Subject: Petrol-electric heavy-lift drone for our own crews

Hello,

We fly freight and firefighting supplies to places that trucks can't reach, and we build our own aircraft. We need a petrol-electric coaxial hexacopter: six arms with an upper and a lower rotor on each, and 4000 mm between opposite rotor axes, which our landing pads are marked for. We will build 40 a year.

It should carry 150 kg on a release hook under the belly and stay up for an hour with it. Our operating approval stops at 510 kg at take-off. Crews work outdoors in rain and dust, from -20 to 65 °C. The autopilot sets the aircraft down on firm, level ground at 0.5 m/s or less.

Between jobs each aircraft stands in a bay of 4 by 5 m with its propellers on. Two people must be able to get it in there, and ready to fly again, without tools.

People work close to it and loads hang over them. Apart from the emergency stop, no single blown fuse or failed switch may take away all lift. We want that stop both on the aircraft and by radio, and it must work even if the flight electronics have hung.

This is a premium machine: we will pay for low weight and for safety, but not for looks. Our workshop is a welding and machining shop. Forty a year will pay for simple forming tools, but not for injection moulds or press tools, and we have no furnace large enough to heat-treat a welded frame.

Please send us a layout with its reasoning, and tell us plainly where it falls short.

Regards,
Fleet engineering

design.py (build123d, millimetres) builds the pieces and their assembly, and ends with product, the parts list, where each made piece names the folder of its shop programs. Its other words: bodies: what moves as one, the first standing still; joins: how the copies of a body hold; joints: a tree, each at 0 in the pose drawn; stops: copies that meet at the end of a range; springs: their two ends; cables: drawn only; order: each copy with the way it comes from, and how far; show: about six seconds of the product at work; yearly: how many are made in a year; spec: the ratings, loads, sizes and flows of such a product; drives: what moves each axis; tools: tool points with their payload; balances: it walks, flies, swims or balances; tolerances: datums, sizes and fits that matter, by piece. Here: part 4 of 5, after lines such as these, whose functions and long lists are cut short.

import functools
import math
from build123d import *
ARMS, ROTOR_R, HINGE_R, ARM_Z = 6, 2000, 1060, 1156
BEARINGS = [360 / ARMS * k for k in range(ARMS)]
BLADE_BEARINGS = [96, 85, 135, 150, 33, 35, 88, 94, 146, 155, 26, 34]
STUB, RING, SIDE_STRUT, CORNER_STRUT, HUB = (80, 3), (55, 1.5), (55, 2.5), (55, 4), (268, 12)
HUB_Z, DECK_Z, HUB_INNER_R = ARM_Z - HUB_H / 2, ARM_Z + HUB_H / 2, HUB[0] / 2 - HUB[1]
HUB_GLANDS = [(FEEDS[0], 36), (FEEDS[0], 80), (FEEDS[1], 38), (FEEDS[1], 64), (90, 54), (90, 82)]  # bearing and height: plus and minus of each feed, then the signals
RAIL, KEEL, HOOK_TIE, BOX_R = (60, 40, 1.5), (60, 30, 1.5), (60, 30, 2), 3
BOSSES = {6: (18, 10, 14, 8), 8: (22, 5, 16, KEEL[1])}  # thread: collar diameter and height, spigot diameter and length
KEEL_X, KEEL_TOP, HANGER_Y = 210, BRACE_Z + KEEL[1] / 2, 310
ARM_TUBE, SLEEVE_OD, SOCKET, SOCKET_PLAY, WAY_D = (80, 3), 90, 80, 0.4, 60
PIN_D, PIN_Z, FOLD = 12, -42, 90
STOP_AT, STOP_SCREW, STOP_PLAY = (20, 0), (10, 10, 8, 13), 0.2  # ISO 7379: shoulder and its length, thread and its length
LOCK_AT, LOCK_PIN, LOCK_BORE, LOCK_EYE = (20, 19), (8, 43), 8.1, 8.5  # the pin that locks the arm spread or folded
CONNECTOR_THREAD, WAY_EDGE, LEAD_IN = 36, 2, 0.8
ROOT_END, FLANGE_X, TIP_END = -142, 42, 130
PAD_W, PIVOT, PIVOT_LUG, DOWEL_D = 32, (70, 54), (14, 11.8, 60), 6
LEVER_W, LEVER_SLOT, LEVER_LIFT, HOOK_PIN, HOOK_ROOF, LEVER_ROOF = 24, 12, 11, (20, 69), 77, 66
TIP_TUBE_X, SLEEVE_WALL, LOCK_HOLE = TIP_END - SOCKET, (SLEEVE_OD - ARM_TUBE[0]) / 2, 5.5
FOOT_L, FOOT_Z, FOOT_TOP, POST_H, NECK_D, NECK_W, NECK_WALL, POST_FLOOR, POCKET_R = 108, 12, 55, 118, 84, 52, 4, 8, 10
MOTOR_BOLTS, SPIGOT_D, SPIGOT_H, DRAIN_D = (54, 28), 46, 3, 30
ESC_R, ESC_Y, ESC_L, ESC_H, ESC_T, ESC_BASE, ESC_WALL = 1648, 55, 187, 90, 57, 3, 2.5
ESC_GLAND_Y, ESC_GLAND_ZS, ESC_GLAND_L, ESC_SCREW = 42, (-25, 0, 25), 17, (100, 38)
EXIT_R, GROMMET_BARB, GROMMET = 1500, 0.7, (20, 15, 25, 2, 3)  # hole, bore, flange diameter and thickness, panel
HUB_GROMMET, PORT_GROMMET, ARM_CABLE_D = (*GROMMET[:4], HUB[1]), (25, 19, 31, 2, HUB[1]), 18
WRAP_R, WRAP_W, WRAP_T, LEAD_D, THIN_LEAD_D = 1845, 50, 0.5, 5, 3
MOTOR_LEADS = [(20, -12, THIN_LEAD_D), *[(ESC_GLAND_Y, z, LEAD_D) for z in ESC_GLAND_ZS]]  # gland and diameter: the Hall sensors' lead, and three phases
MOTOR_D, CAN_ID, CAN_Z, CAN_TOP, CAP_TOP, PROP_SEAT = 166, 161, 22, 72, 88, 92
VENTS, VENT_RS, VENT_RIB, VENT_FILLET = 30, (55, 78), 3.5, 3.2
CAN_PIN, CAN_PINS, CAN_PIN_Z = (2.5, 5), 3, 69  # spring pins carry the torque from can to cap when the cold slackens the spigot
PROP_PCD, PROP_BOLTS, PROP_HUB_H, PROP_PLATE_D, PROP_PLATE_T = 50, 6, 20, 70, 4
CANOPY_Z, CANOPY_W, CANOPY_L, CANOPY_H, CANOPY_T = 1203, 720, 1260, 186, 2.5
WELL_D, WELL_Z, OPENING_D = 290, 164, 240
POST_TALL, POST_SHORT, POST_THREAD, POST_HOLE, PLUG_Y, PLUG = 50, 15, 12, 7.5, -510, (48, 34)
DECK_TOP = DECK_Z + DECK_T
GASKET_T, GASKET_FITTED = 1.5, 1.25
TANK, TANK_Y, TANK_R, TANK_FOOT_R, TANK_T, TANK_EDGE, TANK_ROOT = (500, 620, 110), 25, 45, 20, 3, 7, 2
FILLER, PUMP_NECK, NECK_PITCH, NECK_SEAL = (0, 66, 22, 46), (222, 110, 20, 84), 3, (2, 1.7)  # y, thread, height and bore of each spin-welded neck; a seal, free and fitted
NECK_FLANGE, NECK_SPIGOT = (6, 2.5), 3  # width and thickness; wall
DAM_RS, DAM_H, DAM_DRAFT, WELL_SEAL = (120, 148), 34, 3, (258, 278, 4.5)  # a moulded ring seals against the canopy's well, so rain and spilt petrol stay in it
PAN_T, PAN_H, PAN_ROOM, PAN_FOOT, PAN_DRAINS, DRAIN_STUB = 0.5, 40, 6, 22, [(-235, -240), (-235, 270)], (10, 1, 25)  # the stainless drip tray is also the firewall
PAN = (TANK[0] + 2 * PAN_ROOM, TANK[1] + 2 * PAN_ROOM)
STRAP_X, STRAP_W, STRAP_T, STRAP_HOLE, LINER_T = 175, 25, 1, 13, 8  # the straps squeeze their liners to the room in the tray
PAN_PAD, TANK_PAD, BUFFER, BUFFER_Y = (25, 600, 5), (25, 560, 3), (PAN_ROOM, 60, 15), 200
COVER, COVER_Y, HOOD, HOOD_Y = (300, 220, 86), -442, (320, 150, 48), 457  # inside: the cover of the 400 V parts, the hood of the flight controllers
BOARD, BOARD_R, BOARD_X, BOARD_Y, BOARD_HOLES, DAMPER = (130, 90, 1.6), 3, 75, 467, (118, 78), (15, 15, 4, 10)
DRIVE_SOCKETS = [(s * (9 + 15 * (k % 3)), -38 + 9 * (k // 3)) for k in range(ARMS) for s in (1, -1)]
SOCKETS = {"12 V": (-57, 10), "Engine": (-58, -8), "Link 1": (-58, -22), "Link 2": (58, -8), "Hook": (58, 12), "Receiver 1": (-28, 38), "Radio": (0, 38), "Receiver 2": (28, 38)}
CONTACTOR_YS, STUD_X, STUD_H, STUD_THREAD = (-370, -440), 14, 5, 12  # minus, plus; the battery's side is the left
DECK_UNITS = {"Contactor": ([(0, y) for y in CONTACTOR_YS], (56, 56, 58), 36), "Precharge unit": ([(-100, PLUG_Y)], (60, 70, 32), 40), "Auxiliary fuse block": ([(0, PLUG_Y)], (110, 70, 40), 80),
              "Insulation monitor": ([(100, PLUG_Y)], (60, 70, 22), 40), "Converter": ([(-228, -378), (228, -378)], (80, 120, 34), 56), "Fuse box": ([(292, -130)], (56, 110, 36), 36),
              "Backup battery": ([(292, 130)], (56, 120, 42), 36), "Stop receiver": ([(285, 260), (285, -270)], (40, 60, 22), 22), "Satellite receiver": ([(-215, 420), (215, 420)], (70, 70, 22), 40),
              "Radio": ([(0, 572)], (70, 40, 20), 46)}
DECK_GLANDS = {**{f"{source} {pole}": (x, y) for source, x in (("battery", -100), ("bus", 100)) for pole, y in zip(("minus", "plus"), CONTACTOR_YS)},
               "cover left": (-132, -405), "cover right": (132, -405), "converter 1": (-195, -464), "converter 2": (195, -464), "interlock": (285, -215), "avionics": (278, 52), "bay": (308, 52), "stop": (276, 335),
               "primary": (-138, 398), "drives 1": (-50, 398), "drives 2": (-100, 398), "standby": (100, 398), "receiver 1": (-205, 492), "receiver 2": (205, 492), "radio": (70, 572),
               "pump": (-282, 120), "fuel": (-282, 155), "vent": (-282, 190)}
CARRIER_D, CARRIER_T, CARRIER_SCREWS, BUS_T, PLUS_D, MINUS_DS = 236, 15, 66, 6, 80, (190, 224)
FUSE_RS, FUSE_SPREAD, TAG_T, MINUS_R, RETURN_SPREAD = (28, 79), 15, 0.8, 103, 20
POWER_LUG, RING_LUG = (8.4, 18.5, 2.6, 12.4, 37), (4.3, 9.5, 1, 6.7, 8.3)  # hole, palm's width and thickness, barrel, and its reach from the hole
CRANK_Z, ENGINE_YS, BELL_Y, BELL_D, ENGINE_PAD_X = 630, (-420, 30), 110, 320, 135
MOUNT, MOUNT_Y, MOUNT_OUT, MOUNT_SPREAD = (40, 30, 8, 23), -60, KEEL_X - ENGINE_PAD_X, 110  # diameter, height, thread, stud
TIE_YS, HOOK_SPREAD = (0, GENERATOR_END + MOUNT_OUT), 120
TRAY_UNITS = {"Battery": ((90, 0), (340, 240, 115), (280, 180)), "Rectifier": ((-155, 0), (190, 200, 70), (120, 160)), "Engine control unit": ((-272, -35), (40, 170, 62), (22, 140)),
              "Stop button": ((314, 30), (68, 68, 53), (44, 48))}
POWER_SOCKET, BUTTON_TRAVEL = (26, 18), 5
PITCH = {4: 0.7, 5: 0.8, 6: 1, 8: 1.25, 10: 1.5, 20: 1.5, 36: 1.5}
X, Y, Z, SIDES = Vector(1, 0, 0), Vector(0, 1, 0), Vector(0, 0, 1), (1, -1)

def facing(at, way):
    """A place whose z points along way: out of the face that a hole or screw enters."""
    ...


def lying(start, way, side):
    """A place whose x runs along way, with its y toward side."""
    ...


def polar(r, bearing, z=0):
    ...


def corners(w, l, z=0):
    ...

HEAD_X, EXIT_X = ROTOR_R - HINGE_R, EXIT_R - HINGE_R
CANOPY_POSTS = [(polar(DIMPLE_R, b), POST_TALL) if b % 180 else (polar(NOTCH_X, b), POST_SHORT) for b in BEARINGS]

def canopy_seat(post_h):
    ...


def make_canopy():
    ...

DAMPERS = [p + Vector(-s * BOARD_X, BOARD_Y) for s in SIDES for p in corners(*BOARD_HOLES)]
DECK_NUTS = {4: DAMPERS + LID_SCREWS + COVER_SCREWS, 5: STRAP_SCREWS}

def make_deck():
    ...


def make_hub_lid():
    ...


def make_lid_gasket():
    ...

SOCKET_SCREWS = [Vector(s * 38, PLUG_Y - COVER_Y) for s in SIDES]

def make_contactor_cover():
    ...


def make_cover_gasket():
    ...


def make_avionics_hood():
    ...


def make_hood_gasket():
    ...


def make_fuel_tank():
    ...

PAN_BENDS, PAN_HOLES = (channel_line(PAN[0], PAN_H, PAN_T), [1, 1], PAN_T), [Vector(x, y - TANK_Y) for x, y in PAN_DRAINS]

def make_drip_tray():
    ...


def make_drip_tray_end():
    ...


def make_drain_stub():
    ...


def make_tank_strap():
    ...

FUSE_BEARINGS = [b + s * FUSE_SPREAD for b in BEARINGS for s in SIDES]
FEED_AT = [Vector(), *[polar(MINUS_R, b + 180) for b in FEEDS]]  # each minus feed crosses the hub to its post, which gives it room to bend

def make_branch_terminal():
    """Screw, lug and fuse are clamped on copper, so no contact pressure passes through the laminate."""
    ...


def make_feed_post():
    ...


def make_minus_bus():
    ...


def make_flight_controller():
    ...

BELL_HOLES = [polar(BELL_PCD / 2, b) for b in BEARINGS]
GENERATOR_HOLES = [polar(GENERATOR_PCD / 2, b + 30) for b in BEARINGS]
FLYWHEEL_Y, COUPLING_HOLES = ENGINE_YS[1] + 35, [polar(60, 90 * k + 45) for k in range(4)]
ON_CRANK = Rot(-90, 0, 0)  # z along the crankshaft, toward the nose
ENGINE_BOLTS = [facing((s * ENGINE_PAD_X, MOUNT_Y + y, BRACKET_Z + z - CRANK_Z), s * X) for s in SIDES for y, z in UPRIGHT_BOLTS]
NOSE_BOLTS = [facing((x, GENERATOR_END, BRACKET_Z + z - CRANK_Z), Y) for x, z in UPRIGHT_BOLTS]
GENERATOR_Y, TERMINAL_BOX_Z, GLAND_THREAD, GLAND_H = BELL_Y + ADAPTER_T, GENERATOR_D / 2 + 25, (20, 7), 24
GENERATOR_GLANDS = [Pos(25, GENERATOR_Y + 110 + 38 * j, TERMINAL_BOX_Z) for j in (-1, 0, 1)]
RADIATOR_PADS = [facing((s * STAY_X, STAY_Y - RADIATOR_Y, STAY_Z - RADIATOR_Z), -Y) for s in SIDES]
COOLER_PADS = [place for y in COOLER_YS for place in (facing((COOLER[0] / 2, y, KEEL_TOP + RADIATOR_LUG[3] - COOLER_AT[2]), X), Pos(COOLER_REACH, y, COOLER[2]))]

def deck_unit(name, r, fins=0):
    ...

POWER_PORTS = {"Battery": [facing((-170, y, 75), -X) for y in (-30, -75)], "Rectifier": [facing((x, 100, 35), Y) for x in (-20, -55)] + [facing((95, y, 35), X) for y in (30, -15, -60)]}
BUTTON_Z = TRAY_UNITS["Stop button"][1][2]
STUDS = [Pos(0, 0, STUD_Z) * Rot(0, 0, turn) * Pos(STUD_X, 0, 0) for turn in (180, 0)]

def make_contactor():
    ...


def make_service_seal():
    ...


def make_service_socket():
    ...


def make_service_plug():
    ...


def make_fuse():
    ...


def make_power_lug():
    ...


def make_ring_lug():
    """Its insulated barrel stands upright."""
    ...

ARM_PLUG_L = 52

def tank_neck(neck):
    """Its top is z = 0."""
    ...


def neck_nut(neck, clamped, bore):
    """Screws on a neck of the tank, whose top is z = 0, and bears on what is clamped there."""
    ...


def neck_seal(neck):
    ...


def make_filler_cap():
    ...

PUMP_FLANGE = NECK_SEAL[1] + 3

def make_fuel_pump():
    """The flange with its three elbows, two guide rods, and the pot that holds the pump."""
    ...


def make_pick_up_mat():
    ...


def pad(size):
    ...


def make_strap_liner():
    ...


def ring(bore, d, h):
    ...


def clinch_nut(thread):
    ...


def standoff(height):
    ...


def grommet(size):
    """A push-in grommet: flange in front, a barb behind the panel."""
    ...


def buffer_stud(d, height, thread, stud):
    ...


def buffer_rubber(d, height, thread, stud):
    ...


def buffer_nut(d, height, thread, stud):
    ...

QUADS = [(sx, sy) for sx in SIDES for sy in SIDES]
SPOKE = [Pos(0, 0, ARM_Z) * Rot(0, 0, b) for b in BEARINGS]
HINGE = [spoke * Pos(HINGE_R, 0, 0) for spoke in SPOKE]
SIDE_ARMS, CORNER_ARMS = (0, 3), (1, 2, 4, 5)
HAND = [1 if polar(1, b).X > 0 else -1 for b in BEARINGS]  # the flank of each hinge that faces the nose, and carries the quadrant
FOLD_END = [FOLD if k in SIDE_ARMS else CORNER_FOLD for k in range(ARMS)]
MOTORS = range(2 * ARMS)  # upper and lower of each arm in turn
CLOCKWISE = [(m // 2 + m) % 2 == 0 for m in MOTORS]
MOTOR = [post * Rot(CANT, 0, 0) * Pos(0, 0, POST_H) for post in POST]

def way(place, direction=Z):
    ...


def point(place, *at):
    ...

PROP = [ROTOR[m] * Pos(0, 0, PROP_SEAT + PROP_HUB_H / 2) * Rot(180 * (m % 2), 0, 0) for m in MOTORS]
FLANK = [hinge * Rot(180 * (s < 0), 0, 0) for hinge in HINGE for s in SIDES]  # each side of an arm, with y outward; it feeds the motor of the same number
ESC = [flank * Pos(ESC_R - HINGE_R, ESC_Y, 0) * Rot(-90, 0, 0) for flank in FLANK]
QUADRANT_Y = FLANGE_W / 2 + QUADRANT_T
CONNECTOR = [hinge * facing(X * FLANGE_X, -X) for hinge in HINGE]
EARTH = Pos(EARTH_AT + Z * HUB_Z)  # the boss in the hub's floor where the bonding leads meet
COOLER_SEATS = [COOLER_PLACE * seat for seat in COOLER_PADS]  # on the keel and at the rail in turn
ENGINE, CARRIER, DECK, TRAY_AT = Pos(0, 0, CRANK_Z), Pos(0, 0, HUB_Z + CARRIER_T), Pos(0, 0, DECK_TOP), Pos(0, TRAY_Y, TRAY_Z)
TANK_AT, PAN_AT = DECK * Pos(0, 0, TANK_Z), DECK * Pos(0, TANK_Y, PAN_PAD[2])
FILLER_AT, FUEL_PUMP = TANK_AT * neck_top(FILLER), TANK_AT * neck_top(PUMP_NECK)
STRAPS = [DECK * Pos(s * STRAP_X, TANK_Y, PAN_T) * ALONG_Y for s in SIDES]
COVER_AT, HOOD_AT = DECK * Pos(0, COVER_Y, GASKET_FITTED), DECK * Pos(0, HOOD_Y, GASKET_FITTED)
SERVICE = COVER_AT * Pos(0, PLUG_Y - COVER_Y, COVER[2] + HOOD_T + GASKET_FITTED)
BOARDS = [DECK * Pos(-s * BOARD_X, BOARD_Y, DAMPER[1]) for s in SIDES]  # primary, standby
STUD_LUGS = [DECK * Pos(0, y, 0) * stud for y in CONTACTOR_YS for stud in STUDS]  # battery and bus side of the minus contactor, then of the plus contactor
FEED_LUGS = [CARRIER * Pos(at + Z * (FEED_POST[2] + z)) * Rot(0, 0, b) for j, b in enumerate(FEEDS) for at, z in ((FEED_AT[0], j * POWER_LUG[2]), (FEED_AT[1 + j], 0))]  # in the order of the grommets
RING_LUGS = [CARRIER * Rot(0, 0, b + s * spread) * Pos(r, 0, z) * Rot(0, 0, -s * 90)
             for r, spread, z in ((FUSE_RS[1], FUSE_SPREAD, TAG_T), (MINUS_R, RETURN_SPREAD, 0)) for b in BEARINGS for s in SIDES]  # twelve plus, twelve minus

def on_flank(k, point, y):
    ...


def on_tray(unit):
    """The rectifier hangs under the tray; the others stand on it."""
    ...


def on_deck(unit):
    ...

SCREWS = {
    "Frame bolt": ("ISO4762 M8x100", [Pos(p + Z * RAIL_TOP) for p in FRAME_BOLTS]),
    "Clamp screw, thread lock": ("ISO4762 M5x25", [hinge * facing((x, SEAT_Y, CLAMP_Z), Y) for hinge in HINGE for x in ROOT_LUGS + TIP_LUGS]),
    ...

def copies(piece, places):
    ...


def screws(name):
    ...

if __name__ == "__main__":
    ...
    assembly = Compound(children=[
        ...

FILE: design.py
        CARRIER * Pos(0, 0, -BUS_T) * make_minus_bus(),  # Minus bus-1
        *copies(make_fuse(), [CARRIER * Rot(0, 0, b) for b in FUSE_BEARINGS]),  # Branch fuse
        *copies(make_branch_terminal(), [CARRIER * Rot(0, 0, b) * Pos(FUSE_RS[1], 0, -BUS_T) for b in FUSE_BEARINGS]),  # Branch terminal
        *copies(make_feed_post(), [CARRIER * Pos(at) for at in FEED_AT]),  # Feed post
        *copies(make_power_lug(), FEED_LUGS + STUD_LUGS),  # Power lug
        *copies(make_ring_lug(), RING_LUGS),  # Ring lug
        *screws("Carrier screw, thread lock"),  # Carrier screw, thread lock
        *screws("Fuse screw, thread lock"),  # Fuse screw, thread lock
        *screws("Branch screw, thread lock"),  # Branch screw, thread lock
        *screws("Return screw, thread lock"),  # Return screw, thread lock
        *screws("Feed screw, thread lock"),  # Feed screw, thread lock
        *screws("Earth screw, thread lock"),  # Earth screw, thread lock
        *copies(grommet(HUB_GROMMET), [lying(polar(HUB[0] / 2, b, HUB_Z + z), Z, polar(1, b - 90)) for b, z in HUB_GLANDS]),  # Hub grommet
        *copies(grommet(PORT_GROMMET), [spoke * facing(X * (HUB_INNER_R - 0.3), -X) for spoke in SPOKE]),  # Port grommet
        Pos(0, 0, DECK_Z) * make_deck(),  # Deck-1
        *copies(clinch_nut(4), [facing(p + Z * DECK_Z, -Z) for p in DECK_NUTS[4]]),  # Clinch nut M4
        *copies(clinch_nut(5), [facing(p + Z * DECK_Z, -Z) for p in DECK_NUTS[5]]),  # Clinch nut M5

        DECK * make_lid_gasket(),  # Lid gasket-1
        DECK * Pos(0, 0, GASKET_FITTED) * make_hub_lid(),  # Hub lid-1
        *screws("Lid screw, thread lock"),  # Lid screw, thread lock
        *copies(grommet(GROMMET), [DECK * Pos(x, y, 0) for x, y in DECK_GLANDS.values()]),  # Deck grommet
        *copies(make_contactor(), on_deck("Contactor")),  # Contactor
        *screws("Terminal screw, thread lock"),  # Terminal screw, thread lock
        *copies(deck_unit("Auxiliary fuse block", 4, 5), on_deck("Auxiliary fuse block")),  # Auxiliary fuse block
        *copies(deck_unit("Fuse box", 6), on_deck("Fuse box")),  # Fuse box
        *copies(deck_unit("Stop receiver", 4), on_deck("Stop receiver")),  # Stop receiver
        *copies(deck_unit("Precharge unit", 4, 6), on_deck("Precharge unit")),  # Precharge unit
        *copies(deck_unit("Insulation monitor", 4), on_deck("Insulation monitor")),  # Insulation monitor
        *copies(deck_unit("Converter", 4, 9), on_deck("Converter")),  # Converter
        *copies(deck_unit("Backup battery", 6), on_deck("Backup battery")),  # Backup battery
        *copies(deck_unit("Satellite receiver", 33), on_deck("Satellite receiver")),  # Satellite receiver
        *copies(deck_unit("Radio", 4, 10), on_deck("Radio")),  # Radio
        *screws("Deck unit screw, thread lock"),  # Deck unit screw, thread lock
        DECK * Pos(0, COVER_Y, 0) * make_cover_gasket(),  # Cover gasket-1
        COVER_AT * make_contactor_cover(),  # Contactor cover-1
        DECK * Pos(0, HOOD_Y, 0) * make_hood_gasket(),  # Hood gasket-1
        HOOD_AT * make_avionics_hood(),  # Avionics hood-1
        SERVICE * Pos(0, 0, -GASKET_FITTED) * make_service_seal(),  # Service seal-1
        SERVICE * make_service_socket(),  # Service socket-1
        SERVICE * make_service_plug(),  # Service plug-1
        *screws("Socket screw, thread lock"),  # Socket screw, thread lock
        *screws("Cover screw, thread lock"),  # Cover screw, thread lock
        *copies(buffer_stud(*DAMPER), [DECK * Pos(p) for p in DAMPERS]),  # Damper stud
        *copies(buffer_rubber(*DAMPER), [DECK * Pos(p) for p in DAMPERS]),  # Damper rubber
        *copies(buffer_nut(*DAMPER), [DECK * Pos(p) for p in DAMPERS]),  # Damper nut
        *copies(make_flight_controller(), BOARDS),  # Flight controller
        *screws("Board screw, thread lock"),  # Board screw, thread lock
        *copies(pad(PAN_PAD), [DECK * Pos(s * STRAP_X, TANK_Y, 0) for s in SIDES]),  # Tray pad
        PAN_AT * make_drip_tray(),  # Drip tray-1
        *copies(make_drip_tray_end(), [DECK * Pos(0, TANK_Y + s * PAN[1] / 2, 0) * Rot(0, 0, s * 90) for s in SIDES]),  # Drip tray end
        *copies(make_drain_stub(), [PAN_AT * Pos(p + Z * (PAN_T - DRAIN_STUB[2])) for p in PAN_HOLES]),  # Drain stub
        *copies(pad(TANK_PAD), [PAN_AT * Pos(s * STRAP_X, 0, PAN_T) for s in SIDES]),  # Tank pad
        *copies(pad(BUFFER), [PAN_AT * Pos(p) for p in corners(TANK[0] + PAN_ROOM, 2 * BUFFER_Y, PAN_H - BUFFER[2])]),  # Tank buffer
        TANK_AT * make_fuel_tank(),  # Fuel tank-1
        FILLER_AT * tank_neck(FILLER),  # Filler neck-1
        FUEL_PUMP * tank_neck(PUMP_NECK),  # Pump neck-1
        FILLER_AT * neck_seal(FILLER),  # Filler seal-1
        FILLER_AT * make_filler_cap(),  # Filler cap-1
        TANK_AT * Pos(0, TANK_Y, TANK_T) * make_pick_up_mat(),  # Pick-up mat-1
        FUEL_PUMP * neck_seal(PUMP_NECK),  # Pump seal-1
        FUEL_PUMP * make_fuel_pump(),  # Fuel pump-1
        FUEL_PUMP * neck_nut(PUMP_NECK, PUMP_FLANGE, PUMP_NECK[3] + 4),  # Pump lock ring-1
        *copies(make_strap_liner(), STRAPS),  # Strap liner
        *copies(make_tank_strap(), STRAPS),  # Tank strap
        *screws("Strap screw, thread lock"),  # Strap screw, thread lock
        *copies(standoff(POST_TALL), [DECK * Pos(at) for at, h in CANOPY_POSTS if h == POST_TALL]),  # Tall canopy post
        *copies(standoff(POST_SHORT), [DECK * Pos(at) for at, h in CANOPY_POSTS if h == POST_SHORT]),  # Short canopy post
        Pos(0, 0, CANOPY_Z) * make_canopy(),  # Canopy-1
        Pos(0, 0, CANOPY_Z + WELL_Z - CANOPY_T - WELL_SEAL[2]) * ring(*WELL_SEAL),  # Well seal-1
        *copies(ring(6.4, 18, 1.6), [Pos(at + Z * (CANOPY_Z + canopy_seat(h))) for at, h in CANOPY_POSTS]),  # Canopy washer
        *screws("Canopy screw, nylon patch"),  # Canopy screw, nylon patch
    ])


# ======================================== Product
TI, BLACK, DARK, GREY = "titanium grade 2", "black paint", "#1c1d20 anodised aluminium", "#6f737a anodised aluminium"
AL, AL_STRONG, AL_SHEET = "aluminium 6061-T6", "aluminium 7075-T6", "aluminium 5052-H32"
WELDED = ["Skid", "Right-hand leg", "Left-hand leg", "Lashing lug", "Brace", "Knee", "Keel", "Hook tie", "Mount tie", "Hanger", "Lower rail", "Upper rail", "Cross member", "Rail cap", "Crush sleeve",
          "Large boss", "Small boss", "Radiator lug", "Hub", "Hub floor", "Side stub", "Corner stub", "Ring tube", "Side strut", "Corner strut"]
MADE = {**{name: (TI, BLACK) for name in WELDED},
        "Hinge root": (AL_STRONG, DARK), "Hinge tip": (AL_STRONG, DARK), "Latch lever": (AL_STRONG, DARK), "Hinge pin": ("stainless steel 420", "stainless steel"),
        "Latch hook": ("stainless steel 420", "blackened steel"), "Latch spring": ("stainless steel 304", "stainless steel"), "Arm tube": (AL, DARK), "Cross pin": (AL_STRONG, "aluminium"), "Controller clamp": (AL, DARK),
        "Motor post": (AL, DARK), "Side plate": (AL_STRONG, DARK), "Face plate": ("phenolic laminate", "#25272a plastic"), "Motor base": (AL, "aluminium"), "Motor cap": (AL_STRONG, "aluminium"),
        "Motor can": ("mild steel S235", "#6f737a paint"), "Motor shaft": ("alloy steel 42CrMo4", "nickel"), "Bearing spacer": (AL, "aluminium"), "Shaft sleeve": (AL_STRONG, "aluminium"),
        "Pressure plate": (AL_STRONG, GREY), "Bracket sole": (AL_SHEET, "aluminium"), "Bracket upright": (AL_SHEET, "aluminium"), "Bracket web": (AL_SHEET, "aluminium"), "Generator adapter": (AL, "aluminium"),
        "Battery tray": (AL_SHEET, DARK), "Deck": (AL_SHEET, DARK), "Hub lid": (AL_SHEET, DARK), "Contactor cover": ("PP V0", "black plastic"), "Tank strap": ("stainless steel 304", "stainless steel"),
        "Bus carrier": ("phenolic laminate", "brown plastic"), "Plus bus": ("copper", "tin"), "Minus bus": ("copper", "tin"), "Flight controller": ("FR4", "green"),
        "Fuel tank": ("HDPE", "black plastic"), "Canopy": ("ASA", "#eef1f4 plastic"), "Side quadrant": (AL_STRONG, DARK), "Corner quadrant": (AL_STRONG, DARK),
        "Branch terminal": ("copper", "tin"), "Feed post": ("copper", "tin"), "Avionics hood": ("PP V0", "black plastic"),
        **dict.fromkeys(["Drip tray", "Drip tray end", "Drain stub"], ("stainless steel 304", "stainless steel")),
        **dict.fromkeys(["Lid gasket", "Cover gasket", "Hood gasket"], ("rubber NBR", "black rubber"))}


def folder(name):
    return name.lower().replace(" ", "_").replace("-", "_")


def threads(places, d, depth, male=False):
    return [{"male": male, "d": d, "pitch": PITCH[d], "from": p.position, "to": point(p, 0, 0, -depth)} for p in places]


def neck_thread(neck, male):
    return {"male": male, "d": neck[1], "pitch": NECK_PITCH, "from": [0, 0, 0], "to": [0, 0, NECK_FLANGE[1] + NECK_PITCH * (not male) - neck[2]]}


def bought(name, material, finish, grams, **more):
    return {"bought": name, "material": material, "finish": finish, "grams": grams, **more}


def on_deck_as(unit, name, finish, grams, terminals=()):
    feet = threads([facing((s * DECK_UNITS[unit][2] / 2, 0, 0), -Z) for s in SIDES], 4, 9)
    return bought(name, "aluminium" if finish == "aluminium" else "plastic", finish, grams, threads=feet + threads(terminals, 8, STUD_THREAD))


def on_tray_as(unit, name, finish, grams):
    return bought(name, "aluminium", finish, grams, threads=threads([facing(p, -Z) for p in corners(*TRAY_UNITS[unit][2])], 6, 13))


def rubber_mount(part, name, size, grams):
    height, thread, stud = size[1:]
    return {f"{part} stud": bought(name, "zinc steel", "zinc steel", grams[0], threads=threads([Pos()], thread, stud, True)),
            f"{part} rubber": bought(name, "rubber", "black rubber", grams[1], flexible=True),
            f"{part} nut": bought(name, "zinc steel", "zinc steel", grams[2], threads=threads([Pos(0, 0, height)], thread, thread))}


def canopy_post(height, grams):
    return bought(f"male-female hexagon standoff M6 x {height} + 10, 10 across flats, brass", "brass", "nickel", grams,
                  threads=threads([Pos(0, 0, -1.5)], 6, 8.5, True) + threads([Pos(0, 0, height)], 6, POST_THREAD))


MOTOR_KIT = "frameless brushless outrunner motor 159 x 36, 36 slots, 40 poles, 9 turns a tooth in star, 400 V, 7 kW, 40 N m, with Hall position sensors"
ESC_UNIT = "sealed speed controller, field-oriented, 280 to 450 V, 60 A, CAN and PWM, IP67"
ENGINE_UNIT = "liquid-cooled turbocharged four-cylinder petrol engine 1.5 L, 110 kW, 210 N m, with crank position sensor"
GENERATOR_UNIT = "liquid-cooled permanent-magnet starter-generator 400 V, 100 kW, with resolver"
# At hover the radiator's fan moves 1.9 m3/s and sheds 63 kW at 40 C; on hotter days the engine's control unit holds the power back
RADIATOR_UNIT = "radiator 480 x 600 with header tank, pressure cap, shroud and 460 mm brushless fan 400 V 2.5 kW"
COOLER_UNIT = "low-temperature radiator 245 x 380 with header tank, pressure cap, coolant pump 12 V 60 W and fan 12 V 250 W"
SERVICE_UNIT = "latching service interlock plug and socket, three loops, 12 V 10 A, IP67"
BUTTON_UNIT = "emergency stop station 68 x 68 in a metal box with tapped feet, 40 mm head, 2 NC"
CONNECTOR_UNIT = "keyed circular hybrid connector, panel socket M36 x 1.5 and cable plug: 4 x 60 A 630 V, earth, 8 signals, IP67"
PUMP_UNIT = "in-tank petrol pump module 12 V 50 W, 3.5 bar, with 0.5 L pot, filter, regulator, level sender, roll-over vent valve, FKM seal and lock ring for a 110 x 3 neck"
FILLER_UNIT = "unvented screw fuel cap with FKM seal, for a 66 x 3 neck"
GROMMET_UNIT = bought("rubber grommet for a 20 mm hole, 20 x 15, 3 mm panel", "rubber", "black rubber", 2.2, flexible=True)
BOUGHT = {
    **{name: {"bought": size} for name, (size, _) in SCREWS.items()},
    "Tube lock screw, thread lock": {"bought": SCREWS["Tube lock screw, thread lock"][0], "material": "stainless steel", "finish": "stainless steel"},
    "Foot washer": {"bought": "ISO7089 M8"}, "Hook washer": {"bought": "ISO7089 M8"},
    "Stop screw, thread lock": bought("shoulder screw 10 x 10, M8, ISO 7379, 12.9", "alloy steel 12.9", "blackened steel", 20.4, threads=threads([Pos()], *STOP_SCREW[2:], True)),
    "Lock pin": bought("ball lock pin 8 x 35, T handle, stainless, 28 kN double shear", "stainless steel 304", "blackened steel", 31),
    "Can pin": bought("slotted spring pin ISO 8752 2.5 x 5, heavy duty, 4.38 kN", "spring steel", "#6f737a paint", 0.11, flexible=True),
    "Arm socket": bought(CONNECTOR_UNIT, "aluminium", "nickel", 70, threads=threads([Pos()], CONNECTOR_THREAD, TIP_TUBE_X - FLANGE_X, True)), "Arm plug": bought(CONNECTOR_UNIT, "aluminium", "nickel", 85),
    "Power lug": bought("tubular cable lug 50 mm2, M8", "copper, tinned", "tin", 17), "Ring lug": bought("insulated crimp ring terminal M4, 4 to 6 mm2, angled 90 degrees", "copper, tinned", "tin", 1.7),
    "Hub grommet": bought("rubber grommet for a 20 mm hole, 20 x 15, 12 mm panel", "rubber", "black rubber", 3.7, flexible=True),
    "Port grommet": bought("rubber grommet for a 25 mm hole, 25 x 19, 12 mm panel", "rubber", "black rubber", 5, flexible=True),
    "Earth grommet": bought("rubber grommet for an 8 mm hole, 8 x 4, 3 mm panel", "rubber", "black rubber", 0.4, flexible=True),
    "Skid sleeve": bought("heavy-wall adhesive-lined heat-shrink sleeve 75 / 22, 240 long", "rubber", "black rubber", 170, flexible=True),
    "Frame nut": {"bought": "ISO7040 M8"}, "Mount washer": {"bought": "ISO7089 M8"}, "Pin clip": {"bought": "DIN6799 10"}, "Radiator washer": {"bought": "ISO7089 M6"},
    "Clinch nut M4": {"bought": "CLINCH M4"}, "Clinch nut M5": {"bought": "CLINCH M5"},
    "Latch dowel": bought(f"hardened dowel pin {DOWEL_D} m6 x {LEVER_W}, steel, ISO 8734", "hardened steel, 60 HRC", "ground steel", 5.33),
    "Bearing outer ring": {"bought": "BEARING 6004"}, "Bearing inner ring": {"bought": "BEARING 6004"},
    "Hinge bush": bought("wrapped composite bush 12 x 14 x 15", "mild steel strip with sintered bronze and PTFE lining", "tin-plated steel", 4.6),
    "Bore circlip": bought("bore circlip DIN 472 42 x 1.75, groove 44.5 x 1.85", "spring steel", "blackened spring steel", 5.4, flexible=True),
    "Shaft washer": bought("large washer ISO 7093 M8, 8.4 x 24 x 2", "stainless steel", "stainless steel", 6.2),
    "Canopy washer": bought("large washer ISO 7093 M6, 6.4 x 18 x 1.6", "stainless steel", "stainless steel", 2.8),
    "Arm grommet": GROMMET_UNIT, "Deck grommet": GROMMET_UNIT,
    "Cable wrap": bought("self-adhesive cloth harness tape, 50 wide", "fabric", "#3a3c40 fabric", 6, flexible=True),
    "Motor stator": bought(MOTOR_KIT, "laminated silicon steel", "steel", 1500), "Motor winding": bought(MOTOR_KIT, "copper, varnished", "copper", 620),
    "Motor rotor magnets": bought(MOTOR_KIT, "neodymium magnets", "nickel", 420),
    "Propeller CW": bought("carbon propeller 64 x 20, clockwise", "carbon fibre", "#55585e plastic", 800), "Propeller CCW": bought("carbon propeller 64 x 20, anticlockwise", "carbon fibre", "#55585e plastic", 800),
    "Speed controller base": bought(ESC_UNIT, "aluminium", "aluminium", 155), "Speed controller case": bought(ESC_UNIT, "aluminium", "aluminium", 450),
    "Speed controller board": bought(ESC_UNIT, "FR4", "green", 70), "Speed controller power stage": bought(ESC_UNIT, "plastic", "black plastic", 280),
    **rubber_mount("Engine mount", "rubber buffer mount 40 x 30 M8, stud 23 mm and tapped hole", MOUNT, (28, 37, 22)),
    **rubber_mount("Damper", "rubber buffer mount 15 x 15 M4, stud 10 mm and tapped hole", DAMPER, (2.9, 2.4, 2.3)),
    "Engine block": bought(ENGINE_UNIT, "aluminium", "#4a4d52 aluminium", 53000, threads=threads(ENGINE_BOLTS, 10, 22) + threads([Pos(Y * BELL_Y) * ON_CRANK * Pos(p) for p in BELL_HOLES], 10, 22)),
    "Engine intake": bought(ENGINE_UNIT, "PA6-GF30", "black plastic", 5000), "Turbocharger": bought(ENGINE_UNIT, "stainless steel", "dark grey steel", 10000),
    "Crankshaft": bought(ENGINE_UNIT, "steel", "dark grey steel", 15000, threads=threads([Pos(Y * FLYWHEEL_Y) * ON_CRANK * Pos(p) for p in COUPLING_HOLES], 8, 15)),
    "Flexible coupling": bought("torsionally flexible flywheel coupling 400 N m, splined bore 35", "steel", "blackened steel", 1600),
    "Generator housing": bought(GENERATOR_UNIT, "aluminium", "#33353a aluminium", 19000,
                                threads=threads(NOSE_BOLTS, 10, 22) + threads([Pos(Y * GENERATOR_Y) * ON_CRANK * facing(p, -Z) for p in GENERATOR_HOLES], 8, 20) + threads(GENERATOR_GLANDS, GLAND_THREAD[0], 10)),
    "Cable gland": bought("brass cable gland M20 x 1.5, cable 7 to 13 mm, IP68", "brass", "nickel", 45, threads=threads([Pos()], *GLAND_THREAD, True)),
    "Generator rotor": bought(GENERATOR_UNIT, "steel", "steel", 8000),
    "Radiator": bought(RADIATOR_UNIT, "aluminium", "black paint", 5500, threads=threads(RADIATOR_PADS, 6, 12)), "Radiator fan": bought(RADIATOR_UNIT, "PA6-GF30", "black plastic", 4200),
    "Cooler": bought(COOLER_UNIT, "aluminium", "black paint", 3000, threads=threads(COOLER_PADS, 6, 12)), "Cooler fan": bought(COOLER_UNIT, "PA6-GF30", "black plastic", 1100),
    "Cargo hook": bought("electric cargo release hook 12 V, 500 kg, with signal input", "stainless steel", "blackened steel", 1100),
    "Battery": on_tray_as("Battery", "lithium-polymer buffer battery 370 V 9 Ah in a hard case with tapped feet, with 300 A fuse, protection board, thermistors and contactor drivers", "black paint", 20000),
    "Rectifier": on_tray_as("Rectifier", "liquid-cooled active rectifier 400 V 250 A with link capacitor and 315 A output fuse", "black paint", 4000),
    "Engine control unit": on_tray_as("Engine control unit", "engine control unit 12 V with CAN", "aluminium", 600),
    "Stop button": on_tray_as("Stop button", BUTTON_UNIT, "yellow paint", 220), "Stop button head": bought(BUTTON_UNIT, "PA6", "red plastic", 14),
    "Stop receiver": on_deck_as("Stop receiver", "radio stop receiver 12 V with its own antenna and a latching relay", "grey plastic", 60),
    "Auxiliary fuse block": on_deck_as("Auxiliary fuse block", "touch-safe fuse block 500 V DC, five ways, with minus bar", "grey plastic", 260),
    "Fuse box": on_deck_as("Fuse box", "sealed 12 V fuse box, three inlets through ideal diodes, twelve ways", "black plastic", 220),
    "Branch fuse": bought("bolt-in fuse 10 x 38, 500 V DC, 50 A", "ceramic", "white", 12),
    "Contactor": on_deck_as("Contactor", "sealed contactor 900 V 400 A, coil 12 V 2 W", "black plastic", 350, STUDS),
    "Precharge unit": on_deck_as("Precharge unit", "precharge relay with 100 ohm resistor and bleed resistor, 450 V", "aluminium", 180),
    "Insulation monitor": on_deck_as("Insulation monitor", "insulation monitor 500 V with CAN", "grey plastic", 80),
    "Converter": on_deck_as("Converter", "sealed isolated converter 400 V to 12 V, 600 W, output set to 13.8 V", "aluminium", 550),
    "Backup battery": on_deck_as("Backup battery", "backup battery 12 V 5 Ah, with protection board, 2 A charger, thermistor and enable input", "blue plastic", 480),
    "Satellite receiver": on_deck_as("Satellite receiver", "satellite receiver with antenna and compass, 5 V", "white plastic", 70),
    "Radio": on_deck_as("Radio", "command and telemetry radio 5 V with antenna", "black plastic", 110),
    "Service socket": bought(SERVICE_UNIT, "PA6-GF30 V0", "black plastic", 110, threads=threads([facing((p.X, 0, 0), -Z) for p in SOCKET_SCREWS], 4, 9)),
    "Service plug": bought(SERVICE_UNIT, "PA6-GF30 V0", "#f26a1b plastic", 90), "Service seal": bought(SERVICE_UNIT, "rubber NBR", "black rubber", 7, flexible=True),
    **{name: bought(f"spin-weld tank neck, HDPE, thread {neck[1]} x {NECK_PITCH}", "HDPE", "black plastic", grams, threads=[neck_thread(neck, True)])
       for name, neck, grams in (("Filler neck", FILLER, 41), ("Pump neck", PUMP_NECK, 82))},
    "Filler cap": bought(FILLER_UNIT, "PA6", "black plastic", 55, threads=[neck_thread(FILLER, False)]), "Filler seal": bought(FILLER_UNIT, "rubber FKM", "black rubber", 2.3, flexible=True),
    "Fuel pump": bought(PUMP_UNIT, "acetal (POM)", "white plastic", 620), "Pump seal": bought(PUMP_UNIT, "rubber FKM", "black rubber", 7, flexible=True),
    "Pump lock ring": bought(PUMP_UNIT, "acetal (POM)", "black plastic", 85, threads=[neck_thread(PUMP_NECK, False)]),
    "Pick-up mat": bought("wicking fuel pick-up mat 440 x 570, I-shaped, 15 micron, with push-in outlet", "felt", "white fabric", 110, flexible=True),
    "Tank pad": bought("self-adhesive NBR rubber strip 25 x 3", "rubber NBR", "black rubber", 52, flexible=True),
    "Tray pad": bought("self-adhesive silicone strip 25 x 5", "silicone", "black rubber", 85, flexible=True),
    "Tank buffer": bought("self-adhesive NBR rubber strip 15 x 6", "rubber NBR", "black rubber", 7, flexible=True),
    "Strap liner": bought("self-adhesive NBR foam strip 25 x 8", "foam", "black rubber", 25, flexible=True),
    "Well seal": bought("self-adhesive closed-cell NBR foam strip 10 x 4.5", "foam", "black rubber", 6, flexible=True),
    "Tall canopy post": canopy_post(POST_TALL, 36), "Short canopy post": canopy_post(POST_SHORT, 11),
}


def n(piece, index=0, per=1):
    """The names of one group of a piece's copies: those of arm 2, or of motor 7."""
    return [f"{piece}-{index * per + k + 1}" for k in range(per)]


def one(piece, index=0):
    return n(piece, index)[0]


def stub_of(k):
    return one("Side stub", SIDE_ARMS.index(k)) if k in SIDE_ARMS else one("Corner stub", CORNER_ARMS.index(k))


def strut_of(k):
    return stub_of(k).replace("stub", "strut")


def quadrant_of(k):
    return stub_of(k).replace("stub", "quadrant")


def leg_of(sx, sy):
    return one("Right-hand leg" if sx == sy else "Left-hand leg", SIDES.index(sx))


def propeller_of(m):
    return one("Propeller CW" if CLOCKWISE[m] else "Propeller CCW", CLOCKWISE[:m].count(CLOCKWISE[m]))


def of(index, counts):
    return [name for piece, per in counts.items() for name in n(piece, index, per)]


ESC_PARTS = dict.fromkeys(["Speed controller base", "Speed controller case", "Speed controller board", "Speed controller power stage"], 1)
ON_ARM = {"Hinge tip": 1, "Hinge bush": 2, "Latch spring": 1, "Arm tube": 1, "Cross pin": 2, "Arm grommet": 2, "Earth grommet": 2, "Cable wrap": 1, "Controller clamp": 4, "Band screw, thread lock": 4, **dict.fromkeys(ESC_PARTS, 2),
          "Controller screw, thread lock": 8, "Motor post": 2, "Side plate": 2, "Face plate": 1, "Head lock screw, thread lock": 4, "Post screw, thread lock": 12, "Face screw, thread lock": 4,
          "Motor base": 2, "Motor stator": 2, "Motor winding": 2, "Bearing outer ring": 4, "Bearing spacer": 2, "Bore circlip": 2, "Motor screw, thread lock": 8,
          "Quadrant screw, thread lock": 2, "Arm socket": 1, "Arm plug": 1}
ON_ROTOR = {"Motor cap": 1, "Motor can": 1, "Motor rotor magnets": 1, "Motor shaft": 1, "Bearing inner ring": 2, "Shaft sleeve": 1, "Shaft washer": 1, "Shaft screw, thread lock": 1, "Pressure plate": 1,
            "Propeller screw, thread lock": PROP_BOLTS, "Can pin": CAN_PINS}
ARM, LEVER = [f"arm {k + 1}" for k in range(ARMS)], [f"lever {k + 1}" for k in range(ARMS)]
FOLDS, LATCHES, LOCKS = ([f"{name} {k + 1}" for k in range(ARMS)] for name in ("fold", "latch", "lock"))
ROTORS = [f"{('upper', 'lower')[m % 2]} rotor {m // 2 + 1}" for m in MOTORS]
BODIES = {"frame": [], "crank": ["Crankshaft-1", "Flexible coupling-1", "Generator rotor-1", *n("Coupling screw, thread lock", 0, 4)], "stop button": ["Stop button head-1"],
          **{LOCKS[k]: n("Lock pin", k) for k in range(ARMS)},
          **{ARM[k]: [quadrant_of(k)] + of(k, ON_ARM) + n("Clamp screw, thread lock", 2 * k + 1, 2) + n("Tube lock screw, thread lock", 2 * k + 1, 4) for k in range(ARMS)},
          **{LEVER[k]: of(k, {"Latch lever": 1, "Latch hook": 1, "Latch dowel": 2, "Hook adjuster, thread lock": 2}) for k in range(ARMS)},
          **{ROTORS[m]: of(m, ON_ROTOR) + [propeller_of(m)] for m in MOTORS}}

# Every weld in metal is TIG: argon-purged on the titanium frames
WELDS = [pair for q, (sx, sy) in enumerate(QUADS) for side, end in [(SIDES.index(sx), SIDES.index(sy))] for pair in [
    (leg_of(sx, sy), one("Skid", side)), (leg_of(sx, sy), one("Lower rail", side)), (leg_of(sx, sy), one("Brace", end)), (one("Knee", q), leg_of(sx, sy)), (one("Knee", q), one("Brace", end)),
    (one("Keel", side), one("Brace", end)), (one("Hanger", q), one("Keel", side)), (one("Hanger", q), one("Lower rail", side)),
    (one("Cross member", end), one("Lower rail", side)), (one("Cross member", 2 + end), one("Upper rail", side)),
    (one("Rail cap", q), one("Lower rail", side)), (one("Rail cap", 4 + q), one("Upper rail", side))]]
for side, sx in enumerate(SIDES):
    WELDS += [(one("Lashing lug", side), leg_of(sx, 1)), ("Hook tie-1", one("Keel", side)), ("Mount tie-1", one("Keel", side)), (one("Radiator lug", side), one("Cross member", 3))]
    WELDS += [(name, one("Lower rail", side)) for name in n("Crush sleeve", side, 4)] + [(name, one("Upper rail", side)) for name in n("Crush sleeve", 2 + side, 4) + n("Small boss", 3 + side, 2)]
    WELDS += [(name, one("Keel", side)) for name in n("Large boss", side, 2) + n("Large boss", 6 + side)] + [(one("Large boss", 4 + side), "Mount tie-1"), (one("Large boss", 8 + side), "Hook tie-1")]
for k in range(ARMS):
    WELDS += [(stub_of(k), "Hub-1"), (one("Ring tube", k), stub_of(k)), (one("Ring tube", k), stub_of((k + 1) % ARMS)), (strut_of(k), stub_of(k)),
              (strut_of(k), one("Upper rail", int(way(SPOKE[k], X).X < 0))), (one("Small boss", k), stub_of(k))]
WELDS += [("Hub floor-1", "Hub-1"), (one("Small boss", 10), "Hub floor-1")] + [(one(f"Bracket {a}", k), one(f"Bracket {b}", k)) for k in range(3) for a, b in (("sole", "upright"), ("sole", "web"), ("upright", "web"))]
WELDS += [(one("Radiator lug", 2 + j), ("Keel-1", "Lower rail-1")[j % 2]) for j in range(len(COOLER_SEATS))] + [(name, "Drip tray-1") for name in n("Drip tray end", 0, 2) + n("Drain stub", 0, 2)]
JOINS = [[a, b, "weld"] for a, b in WELDS] + [["Pick-up mat-1", "Fuel pump-1", "press"], ["Well seal-1", "Canopy-1", "glue"]]
JOINS += [[name, "Fuel tank-1", "weld"] for name in ("Filler neck-1", "Pump neck-1")]  # spun into the wall
JOINS += [["Generator rotor-1", "Flexible coupling-1", "press"]]  # a sliding spline
JOINS += [[name, "Bus carrier-1", "glue"] for name in ["Plus bus-1", "Minus bus-1", *n("Branch terminal", 0, len(MOTORS))]]
JOINS += [[name, "Deck-1", "glue"] for name in n("Tray pad", 0, 2)] + [[name, "Drip tray-1", "glue"] for name in n("Tank pad", 0, 2) + n("Tank buffer", 0, 4)]
JOINS += [[one(soft, j), one(hard, j), "glue"] for soft, hard in (("Strap liner", "Tank strap"), ("Skid sleeve", "Skid")) for j in range(2)]
CLINCH_NUTS = [name for thread, places in DECK_NUTS.items() for name in n(f"Clinch nut M{thread}", 0, len(places))]
JOINS += [[name, "Deck-1", "press"] for name in CLINCH_NUTS]
JOINS += [[name, "Hub-1", "snap"] for name in n("Hub grommet", 0, len(HUB_GLANDS)) + n("Port grommet", 0, ARMS)] + [[name, "Deck-1", "snap"] for name in n("Deck grommet", 0, len(DECK_GLANDS))]
for k in range(ARMS):
    JOINS += [[one("Hinge root", k), stub_of(k), "clamp"], [one("Hinge tip", k), one("Arm tube", k), "clamp"], [one("Cable wrap", k), one("Arm tube", k), "glue"]]
    JOINS += [[bush, one("Hinge tip", k), "press"] for bush in n("Hinge bush", k, 2)] + [[dowel, one("Latch lever", k), "press"] for dowel in n("Latch dowel", k, 2)]
    JOINS += [[band, one("Arm tube", k), "clamp"] for band in n("Controller clamp", k, 4)] + [[name, one("Arm tube", k), "snap"] for name in n("Earth grommet", k, 2)]
for m in MOTORS:
    JOINS += [[one("Motor stator", m), one("Motor base", m), "glue"], [one("Motor rotor magnets", m), one("Motor can", m), "glue"]]
    JOINS += [[one(name, m), one("Motor cap", m), "press"] for name in ("Motor can", "Motor shaft")]  # on knurls, with retaining compound
    JOINS += [[name, one("Motor shaft", m), "press"] for name in n("Bearing inner ring", m, 2)] + [[name, one("Motor cap", m), "press"] for name in n("Can pin", m, CAN_PINS)]


def stowed(m):
    """The turn that lays a propeller across its arm."""
    return (BEARINGS[m // 2] - BLADE_BEARINGS[m]) % 180 - 90


LOCK_DRAW = LOCK_PIN[1] + 2
JOINTS = [{"name": "crank", "type": "hinge", "on": "frame", "moves": "crank", "at": [0, 0, CRANK_Z], "axis": Y},
          {"name": "stop", "type": "slide", "on": "frame", "moves": "stop button", "at": point(on_tray("Stop button"), 0, 0, BUTTON_Z), "axis": -Z, "range": [0, BUTTON_TRAVEL],
           "holds_by": ["Stop button head-1", "Stop button-1"]}]
STOPS = []
for k, hinge in enumerate(HINGE):
    lock = on_flank(k, LOCK_AT, QUADRANT_Y)
    JOINTS += [{"name": FOLDS[k], "type": "hinge", "on": "frame", "moves": ARM[k], "at": point(hinge, 0, 0, PIN_Z), "axis": way(hinge, Y), "range": [0, FOLD_END[k]],
                "after": {LOCKS[k]: LOCK_DRAW, LATCHES[k]: LEVER_LIFT, **{ROTORS[m]: stowed(m) for m in (2 * k, 2 * k + 1)}}, "holds_by": [one("Latch hook", k), one("Hinge root", k)]},
               {"name": LATCHES[k], "type": "hinge", "on": ARM[k], "moves": LEVER[k], "at": point(hinge, PIVOT[0], 0, PIVOT[1]), "axis": way(hinge, Y), "range": [0, LEVER_LIFT], "holds_by": "hand"},
               {"name": LOCKS[k], "type": "slide", "on": "frame", "moves": LOCKS[k], "at": lock.position, "axis": way(lock), "range": [0, LOCK_DRAW], "comes_out": True}]
    STOPS += [{"joint": FOLDS[k], "at": 0, "between": [one("Hinge tip", k), one("Hinge root", k)]}, {"joint": FOLDS[k], "at": FOLD_END[k], "between": [quadrant_of(k), one("Stop screw, thread lock", k)]}]
    STOPS += [{"joint": LATCHES[k], "at": at, "between": [one("Latch lever", k), one("Hinge tip", k)]} for at in (0, LEVER_LIFT)]
JOINTS += [{"name": ROTORS[m], "type": "hinge", "on": ARM[m // 2], "moves": ROTORS[m], "at": MOTOR[m].position, "axis": way(PROP[m])} for m in MOTORS]


# ---- Wiring
def cable(d, colour, *through):
    """through: (body, place, point, direction), the last two in that place's own frame."""
    return {"d": d, "finish": f"{colour} rubber", "through": [[body, point(place, at), way(place, Vector(to).normalized())] for body, place, at, to in through]}


def fixed(d, colour, *through):
    """A cable on the frame. through: (point, direction), or a point that it sweeps through."""
    points = [Vector(item[0] if isinstance(item, tuple) and len(item) == 2 else item) for item in through]
    ways = [item[1] if isinstance(item, tuple) and len(item) == 2 else (points[j + 1] - points[j]).normalized() + (points[j] - points[j - 1]).normalized() for j, item in enumerate(through)]
    return cable(d, colour, *[("frame", Pos(), at, to) for at, to in zip(points, ways)])


def leaving(place, *at, along=Z):
    return point(place, *at), way(place, along)


def entering(place, *at, along=Z):
    return point(place, *at), -way(place, along)


def backward(points):
    return [(at, -Vector(to)) for at, to in points[::-1]]


BREAKOUT, SLACK_R, SLACK_PITCH, SLACK_TURNS = HUB_INNER_R - 10, 24, 240, 3
SOCKET_BACK = FLANGE_X + 20


def arm_cable(k):
    """One jacket round the leads of an arm. It lies coiled in the stub like a spring, pays out 85 mm as the arm folds, and draws them back."""
    start, turn = 240, 2 * math.pi * SLACK_R / SLACK_PITCH
    coil = [("frame", SPOKE[k] * Rot(90 * j, 0, 0), Vector(start + SLACK_PITCH * j / 4, 0, SLACK_R), (1, -turn, 0)) for j in range(4 * SLACK_TURNS)]
    return cable(ARM_CABLE_D, "black", ("frame", SPOKE[k], X * BREAKOUT, X), ("frame", SPOKE[k], X * (HUB[0] / 2 + 15), X), *coil, ("frame", HINGE[k], Vector(-70, 0, 10), X),
                 (ARM[k], CONNECTOR[k], Z * ARM_PLUG_L, -Z))


def breakout(k, y, z):
    return leaving(SPOKE[k], BREAKOUT, y, z, along=X)


def arm_run(m, lane, pin):
    """From the arm's socket through the tube's grommet to a gland of the controller."""
    s, (y, z) = SIDES[m % 2], lane
    gland = Vector(ESC_R - HINGE_R - ESC_L / 2 - ESC_GLAND_L, ESC_Y + ESC_GLAND_Y, s * pin)
    return [(ARM[m // 2], FLANK[m], at, to) for at, to in [(Vector(SOCKET_BACK, y, s * z), X), (Vector(EXIT_X - 45, 2, s * z), X), (Vector(EXIT_X + (y - 8) * 0.9, ARM_TUBE[0] / 2, s * z * 0.55), Y),
                                                           (gland - X * 3, X), (gland + X * (ESC_GLAND_L + 6), X)]]


def motor_lead(m, j):
    arm, flank, (y, z, d) = ARM[m // 2], FLANK[m], MOTOR_LEADS[j]
    gland, wrap = Vector(ESC_R - HINGE_R + ESC_L / 2, ESC_Y + y, z), Vector(WRAP_R - HINGE_R, (ARM_TUBE[0] + d) / 2 + 0.5, (j - 1.6) * (LEAD_D + 0.2))
    inboard = 180 * (way(MOTOR[m], X).dot(way(flank, X)) > 0)
    turn = (2 - j) * 360 / VENTS * math.copysign(1, way(flank, Y).dot(way(MOTOR[m], polar(1, inboard + 90))))
    return cable(d, "black", (arm, flank, gland - X * 6, X), (arm, flank, gland + X * (ESC_GLAND_L + 3), X), (arm, flank, wrap - X * (WRAP_W / 2 + 3), X), (arm, flank, wrap + X * (WRAP_W / 2 + 3), X),
                 (arm, flank, Vector(HEAD_X - 88, 47 - 9 * j, 50 + 2 * j), (0.6, -0.5, 1)), (arm, MOTOR[m], polar(VENT_RS[0] + 5, inboard + turn, -8), Z), (arm, MOTOR[m], polar(VENT_RS[0] + 5, inboard + turn, CAN_Z), Z))

def bonding_leads(m):
    """From the earth pin of the arm's socket to a screw of the controller, and to a screw of the motor; both seats are left bare."""
    arm, flank = ARM[m // 2], FLANK[m]
    return [cable(THIN_LEAD_D, "black", *arm_run(m, (11, 8), 0)[:-2], (arm, ESC[m], Vector(-ESC_SCREW[0] - 3, -SIDES[m % 2] * ESC_SCREW[1], ESC_BASE + 2), X)),
            cable(THIN_LEAD_D, "green", (arm, flank, Vector(SOCKET_BACK, 0, 11), X), (arm, flank, Vector(HEAD_X - 30, 0, 14), X), (arm, flank, Vector(HEAD_X, 0, ARM_TUBE[0] / 2 - 4), Z),
                  (arm, flank, Vector(HEAD_X, 0, ARM_TUBE[0] / 2 + 10), Z), (arm, MOTOR[m], Vector(MOTOR_BOLTS[0] / 2 - 5, MOTOR_BOLTS[1] / 2 - 3, -POST_FLOOR - 1), Z))]


def down(gland, x=0, y=0):
    at = Vector(*DECK_GLANDS[gland]) + Vector(x, y)
    return [(at + Z * (DECK_TOP + 4), -Z), (at + Z * (DECK_Z - 4), -Z)]


def up(gland, x=0, y=0):
    return backward(down(gland, x, y))


def over_stub(bearing, r, turn):
    """Between a stub and the deck, going anticlockwise (1) or clockwise (-1)."""
    return [(polar(r, bearing, DECK_Z - 5) + polar(s * 20, bearing + 90 * turn), polar(1, bearing + 90 * turn)) for s in (-1, 1)]


def hub_gland(j, lane=Vector()):
    b, z = HUB_GLANDS[j]
    return [(polar(r, b, HUB_Z + z) + lane, -polar(1, b)) for r in (HUB[0] / 2 + 8, HUB_INNER_R - 5)]


def hub_feed(j):
    """Through a grommet to its lug; a minus feed first crosses the hub."""
    b, z = HUB_GLANDS[j]
    return hub_gland(j) + [(Z * (HUB_Z + z), -polar(1, b))] * (j % 2) + [barrel(FEED_LUGS[j], -1)]


def barrel(lug, sense=1):
    return point(lug, POWER_LUG[4], 0, POWER_LUG[3] / 2), way(lug, X) * sense


def power_port(unit, j):
    return leaving(on_tray(unit) * POWER_PORTS[unit][j], 0, 0, POWER_SOCKET[1])


def out_of(unit, side, along=0, z=0, index=0):
    """Where a lead leaves a side or the top of a unit on the deck or the tray."""
    place, size = (on_deck(unit)[index], DECK_UNITS[unit][1]) if unit in DECK_UNITS else (on_tray(unit), TRAY_UNITS[unit][1])
    middle = Vector(side.X * size[0], side.Y * size[1], (1 + side.Z) * size[2]) / 2
    return leaving(place, middle + (Y if side.X else X) * along + (Y if side.Z else Z) * z, along=side)


def into(*where, **more):
    return backward([out_of(*where, **more)])[0]


def socket_of(name, board=0):
    return leaving(BOARDS[board], *SOCKETS[name], BOARD[2] + 4)


def into_socket(name, board=0):
    return backward([socket_of(name, board)])[0]


def stud(j, y):
    """Where a small ring terminal lies on the palm of a contactor's lug."""
    return STUD_LUGS[j].position + Vector(0, y, POWER_LUG[2] + 2)


def signal_lead(m):
    """Each controller has its own lead from the primary flight controller: through the deck and into the hub, to its arm's cable."""
    k, s = m // 2, SIDES[m % 2]
    lane, gland = polar(4.6, 60 * k), f"drives {m % 2 + 1}"
    plug, hole = point(BOARDS[0], *DRIVE_SOCKETS[m], BOARD[2] + 4), Vector(*DECK_GLANDS[gland]) + lane
    z = HUB_Z + HUB_GLANDS[4 + m % 2][1] + lane.Y
    return fixed(3.5, "grey", (plug, Z), Vector(plug.X + hole.X, plug.Y + hole.Y, 2 * DECK_TOP + 76) / 2, *down(gland, lane.X, lane.Y), ((hole.X * 0.7, hole.Y - 50, z - 8), (0.2, -1, 0)),
                 *hub_gland(4 + m % 2, Vector(lane.X, 0, lane.Y)), *[((0, 24, z), X * HAND[k])] * (k in (1, 2)), leaving(SPOKE[k], 55, s * 8, 22, along=X), breakout(k, s * 3, -5))


def overboard(lane):
    """Always falling: ahead of the battery tray, then down inside the right keel, 0.7 m from the tail pipe."""
    x, y = KEEL_X - KEEL[0] / 2 - 8, TIE_YS[1] + 45 + lane
    return [((-190, y - 115, 1050), (1, 0.5, -0.35)), ((20, y - 60, 930), (1, 0.3, -0.9)), ((x, y, 600), -Z), ((x, y, KEEL_TOP - 60), -Z)]


UNDER, ECU = DECK_Z - 20, "Engine control unit"
# Supply rails
#   400 V bus in the hub, from two sources that share no switch and no fuse:
#     generator, three 50 mm2 phases, rectifier (250 A, 315 A fuse), two 50 mm2 cables;
#     battery (300 A fuse inside), minus and plus contactors, two 50 mm2 cables.
#   The battery's protection board drives the contactors: minus and precharge relay first, plus once the link of rectifier and speed controllers is charged.
#   Each of the twelve motors: 50 A fuse, 6 mm2 red and black leads in the arm's cable, plug at the hinge, speed controller (17.6 A rated, 50 A peak), three 6 mm2 phases, and the lead of its Hall sensors.
#   400 V through the auxiliary fuse block: each converter 4 A, radiator fan 10 A, precharge 6 A, insulation monitor 1 A.
#   The precharge unit has three leads: battery plus, bus plus, and bus minus for its bleed resistor, which empties the link once the contactors are open.
#   The bus is isolated from the frame. Bonding leads join every controller and motor, the engine and the insulation monitor to the frame.
#   12 V, 50 A from each converter and from the 5 Ah battery, through the fuse box: each flight controller 3 A, cargo hook 5 A, cooler's pump and fan 30 A, engine control unit 5 A,
#     battery's protection board 3 A, each stop receiver 1 A, contactor loop 3 A, ignition loop 20 A (coils, injectors and fuel pump, through a relay in the fuse box), backup battery's charger 3 A.
#   The converters are set to 13.8 V, above the backup battery, so it gives no current while either of them runs.
#   Two flight controllers, each with its own fuse, satellite receiver and radio port (5 V, 1 A), share two CAN buses; the standby's drive sockets stay free: it takes over by CAN if the primary falls silent.
#   Each speed controller: a grey lead with CAN and PWM. CAN also reaches engine control unit (with the fuel level), rectifier, battery and insulation monitor. The resolver goes to the rectifier.
#   No power passes through a flight controller: battery and engine control unit keep their state until they are told otherwise, and the hook takes only a signal.
#   Stop: two wired loops, each through service plug, its own stop receiver and stop button. One feeds the contactors' coils, the other ignition and fuel pump; one broken wire leaves the other source running.
#   The contactors' loop goes to its receiver and back to the fuse box, then shares the ignition loop's leads to the stop button.
#   Pulling the service plug switches off the backup battery too.
# Small cable lugs outside the hub, hose clips and the clips that hold the looms are left out
CABLES = [motor_lead(m, j) for m in MOTORS for j in range(len(MOTOR_LEADS))] + [signal_lead(m) for m in MOTORS] + [arm_cable(k) for k in range(ARMS)]
CABLES += [fixed(THIN_LEAD_D, "green", leaving(EARTH, polar(5, BEARINGS[k], BOSSES[6][1] + 1)), EARTH.position + Z * 45, leaving(SPOKE[k], 80, 0, 6, along=X), breakout(k, 0, 0)) for k in range(ARMS)]
for m in MOTORS:
    k, s = m // 2, SIDES[m % 2]
    plus, minus = (leaving(RING_LUGS[m + j], RING_LUG[4], 0, 2 * RING_LUG[4]) for j in (0, len(MOTORS)))
    CABLES += [fixed(LEAD_D, "red", plus, breakout(k, s * 3, 5)), fixed(LEAD_D, "black", minus, leaving(SPOKE[k], 77, s * 38, 16, along=Vector(-1, 0, 0.4)), leaving(SPOKE[k], 60, s * 18, 14, along=-s * Y), breakout(k, s * 6, 0)), *bonding_leads(m),
               *[cable(d, colour, *arm_run(m, lane, z)) for (d, colour, lane), z in zip(((3.5, "grey", (5, 7)), (LEAD_D, "red", (12, 0)), (LEAD_D, "black", (5, -7))), ESC_GLAND_ZS)]]
CABLES += [fixed(12, "orange", leaving(ENGINE * at, 0, 0, -10), leaving(ENGINE * at, 0, 0, GLAND_H), *backward([power_port("Rectifier", 2 + j)])) for j, at in enumerate(GENERATOR_GLANDS)]
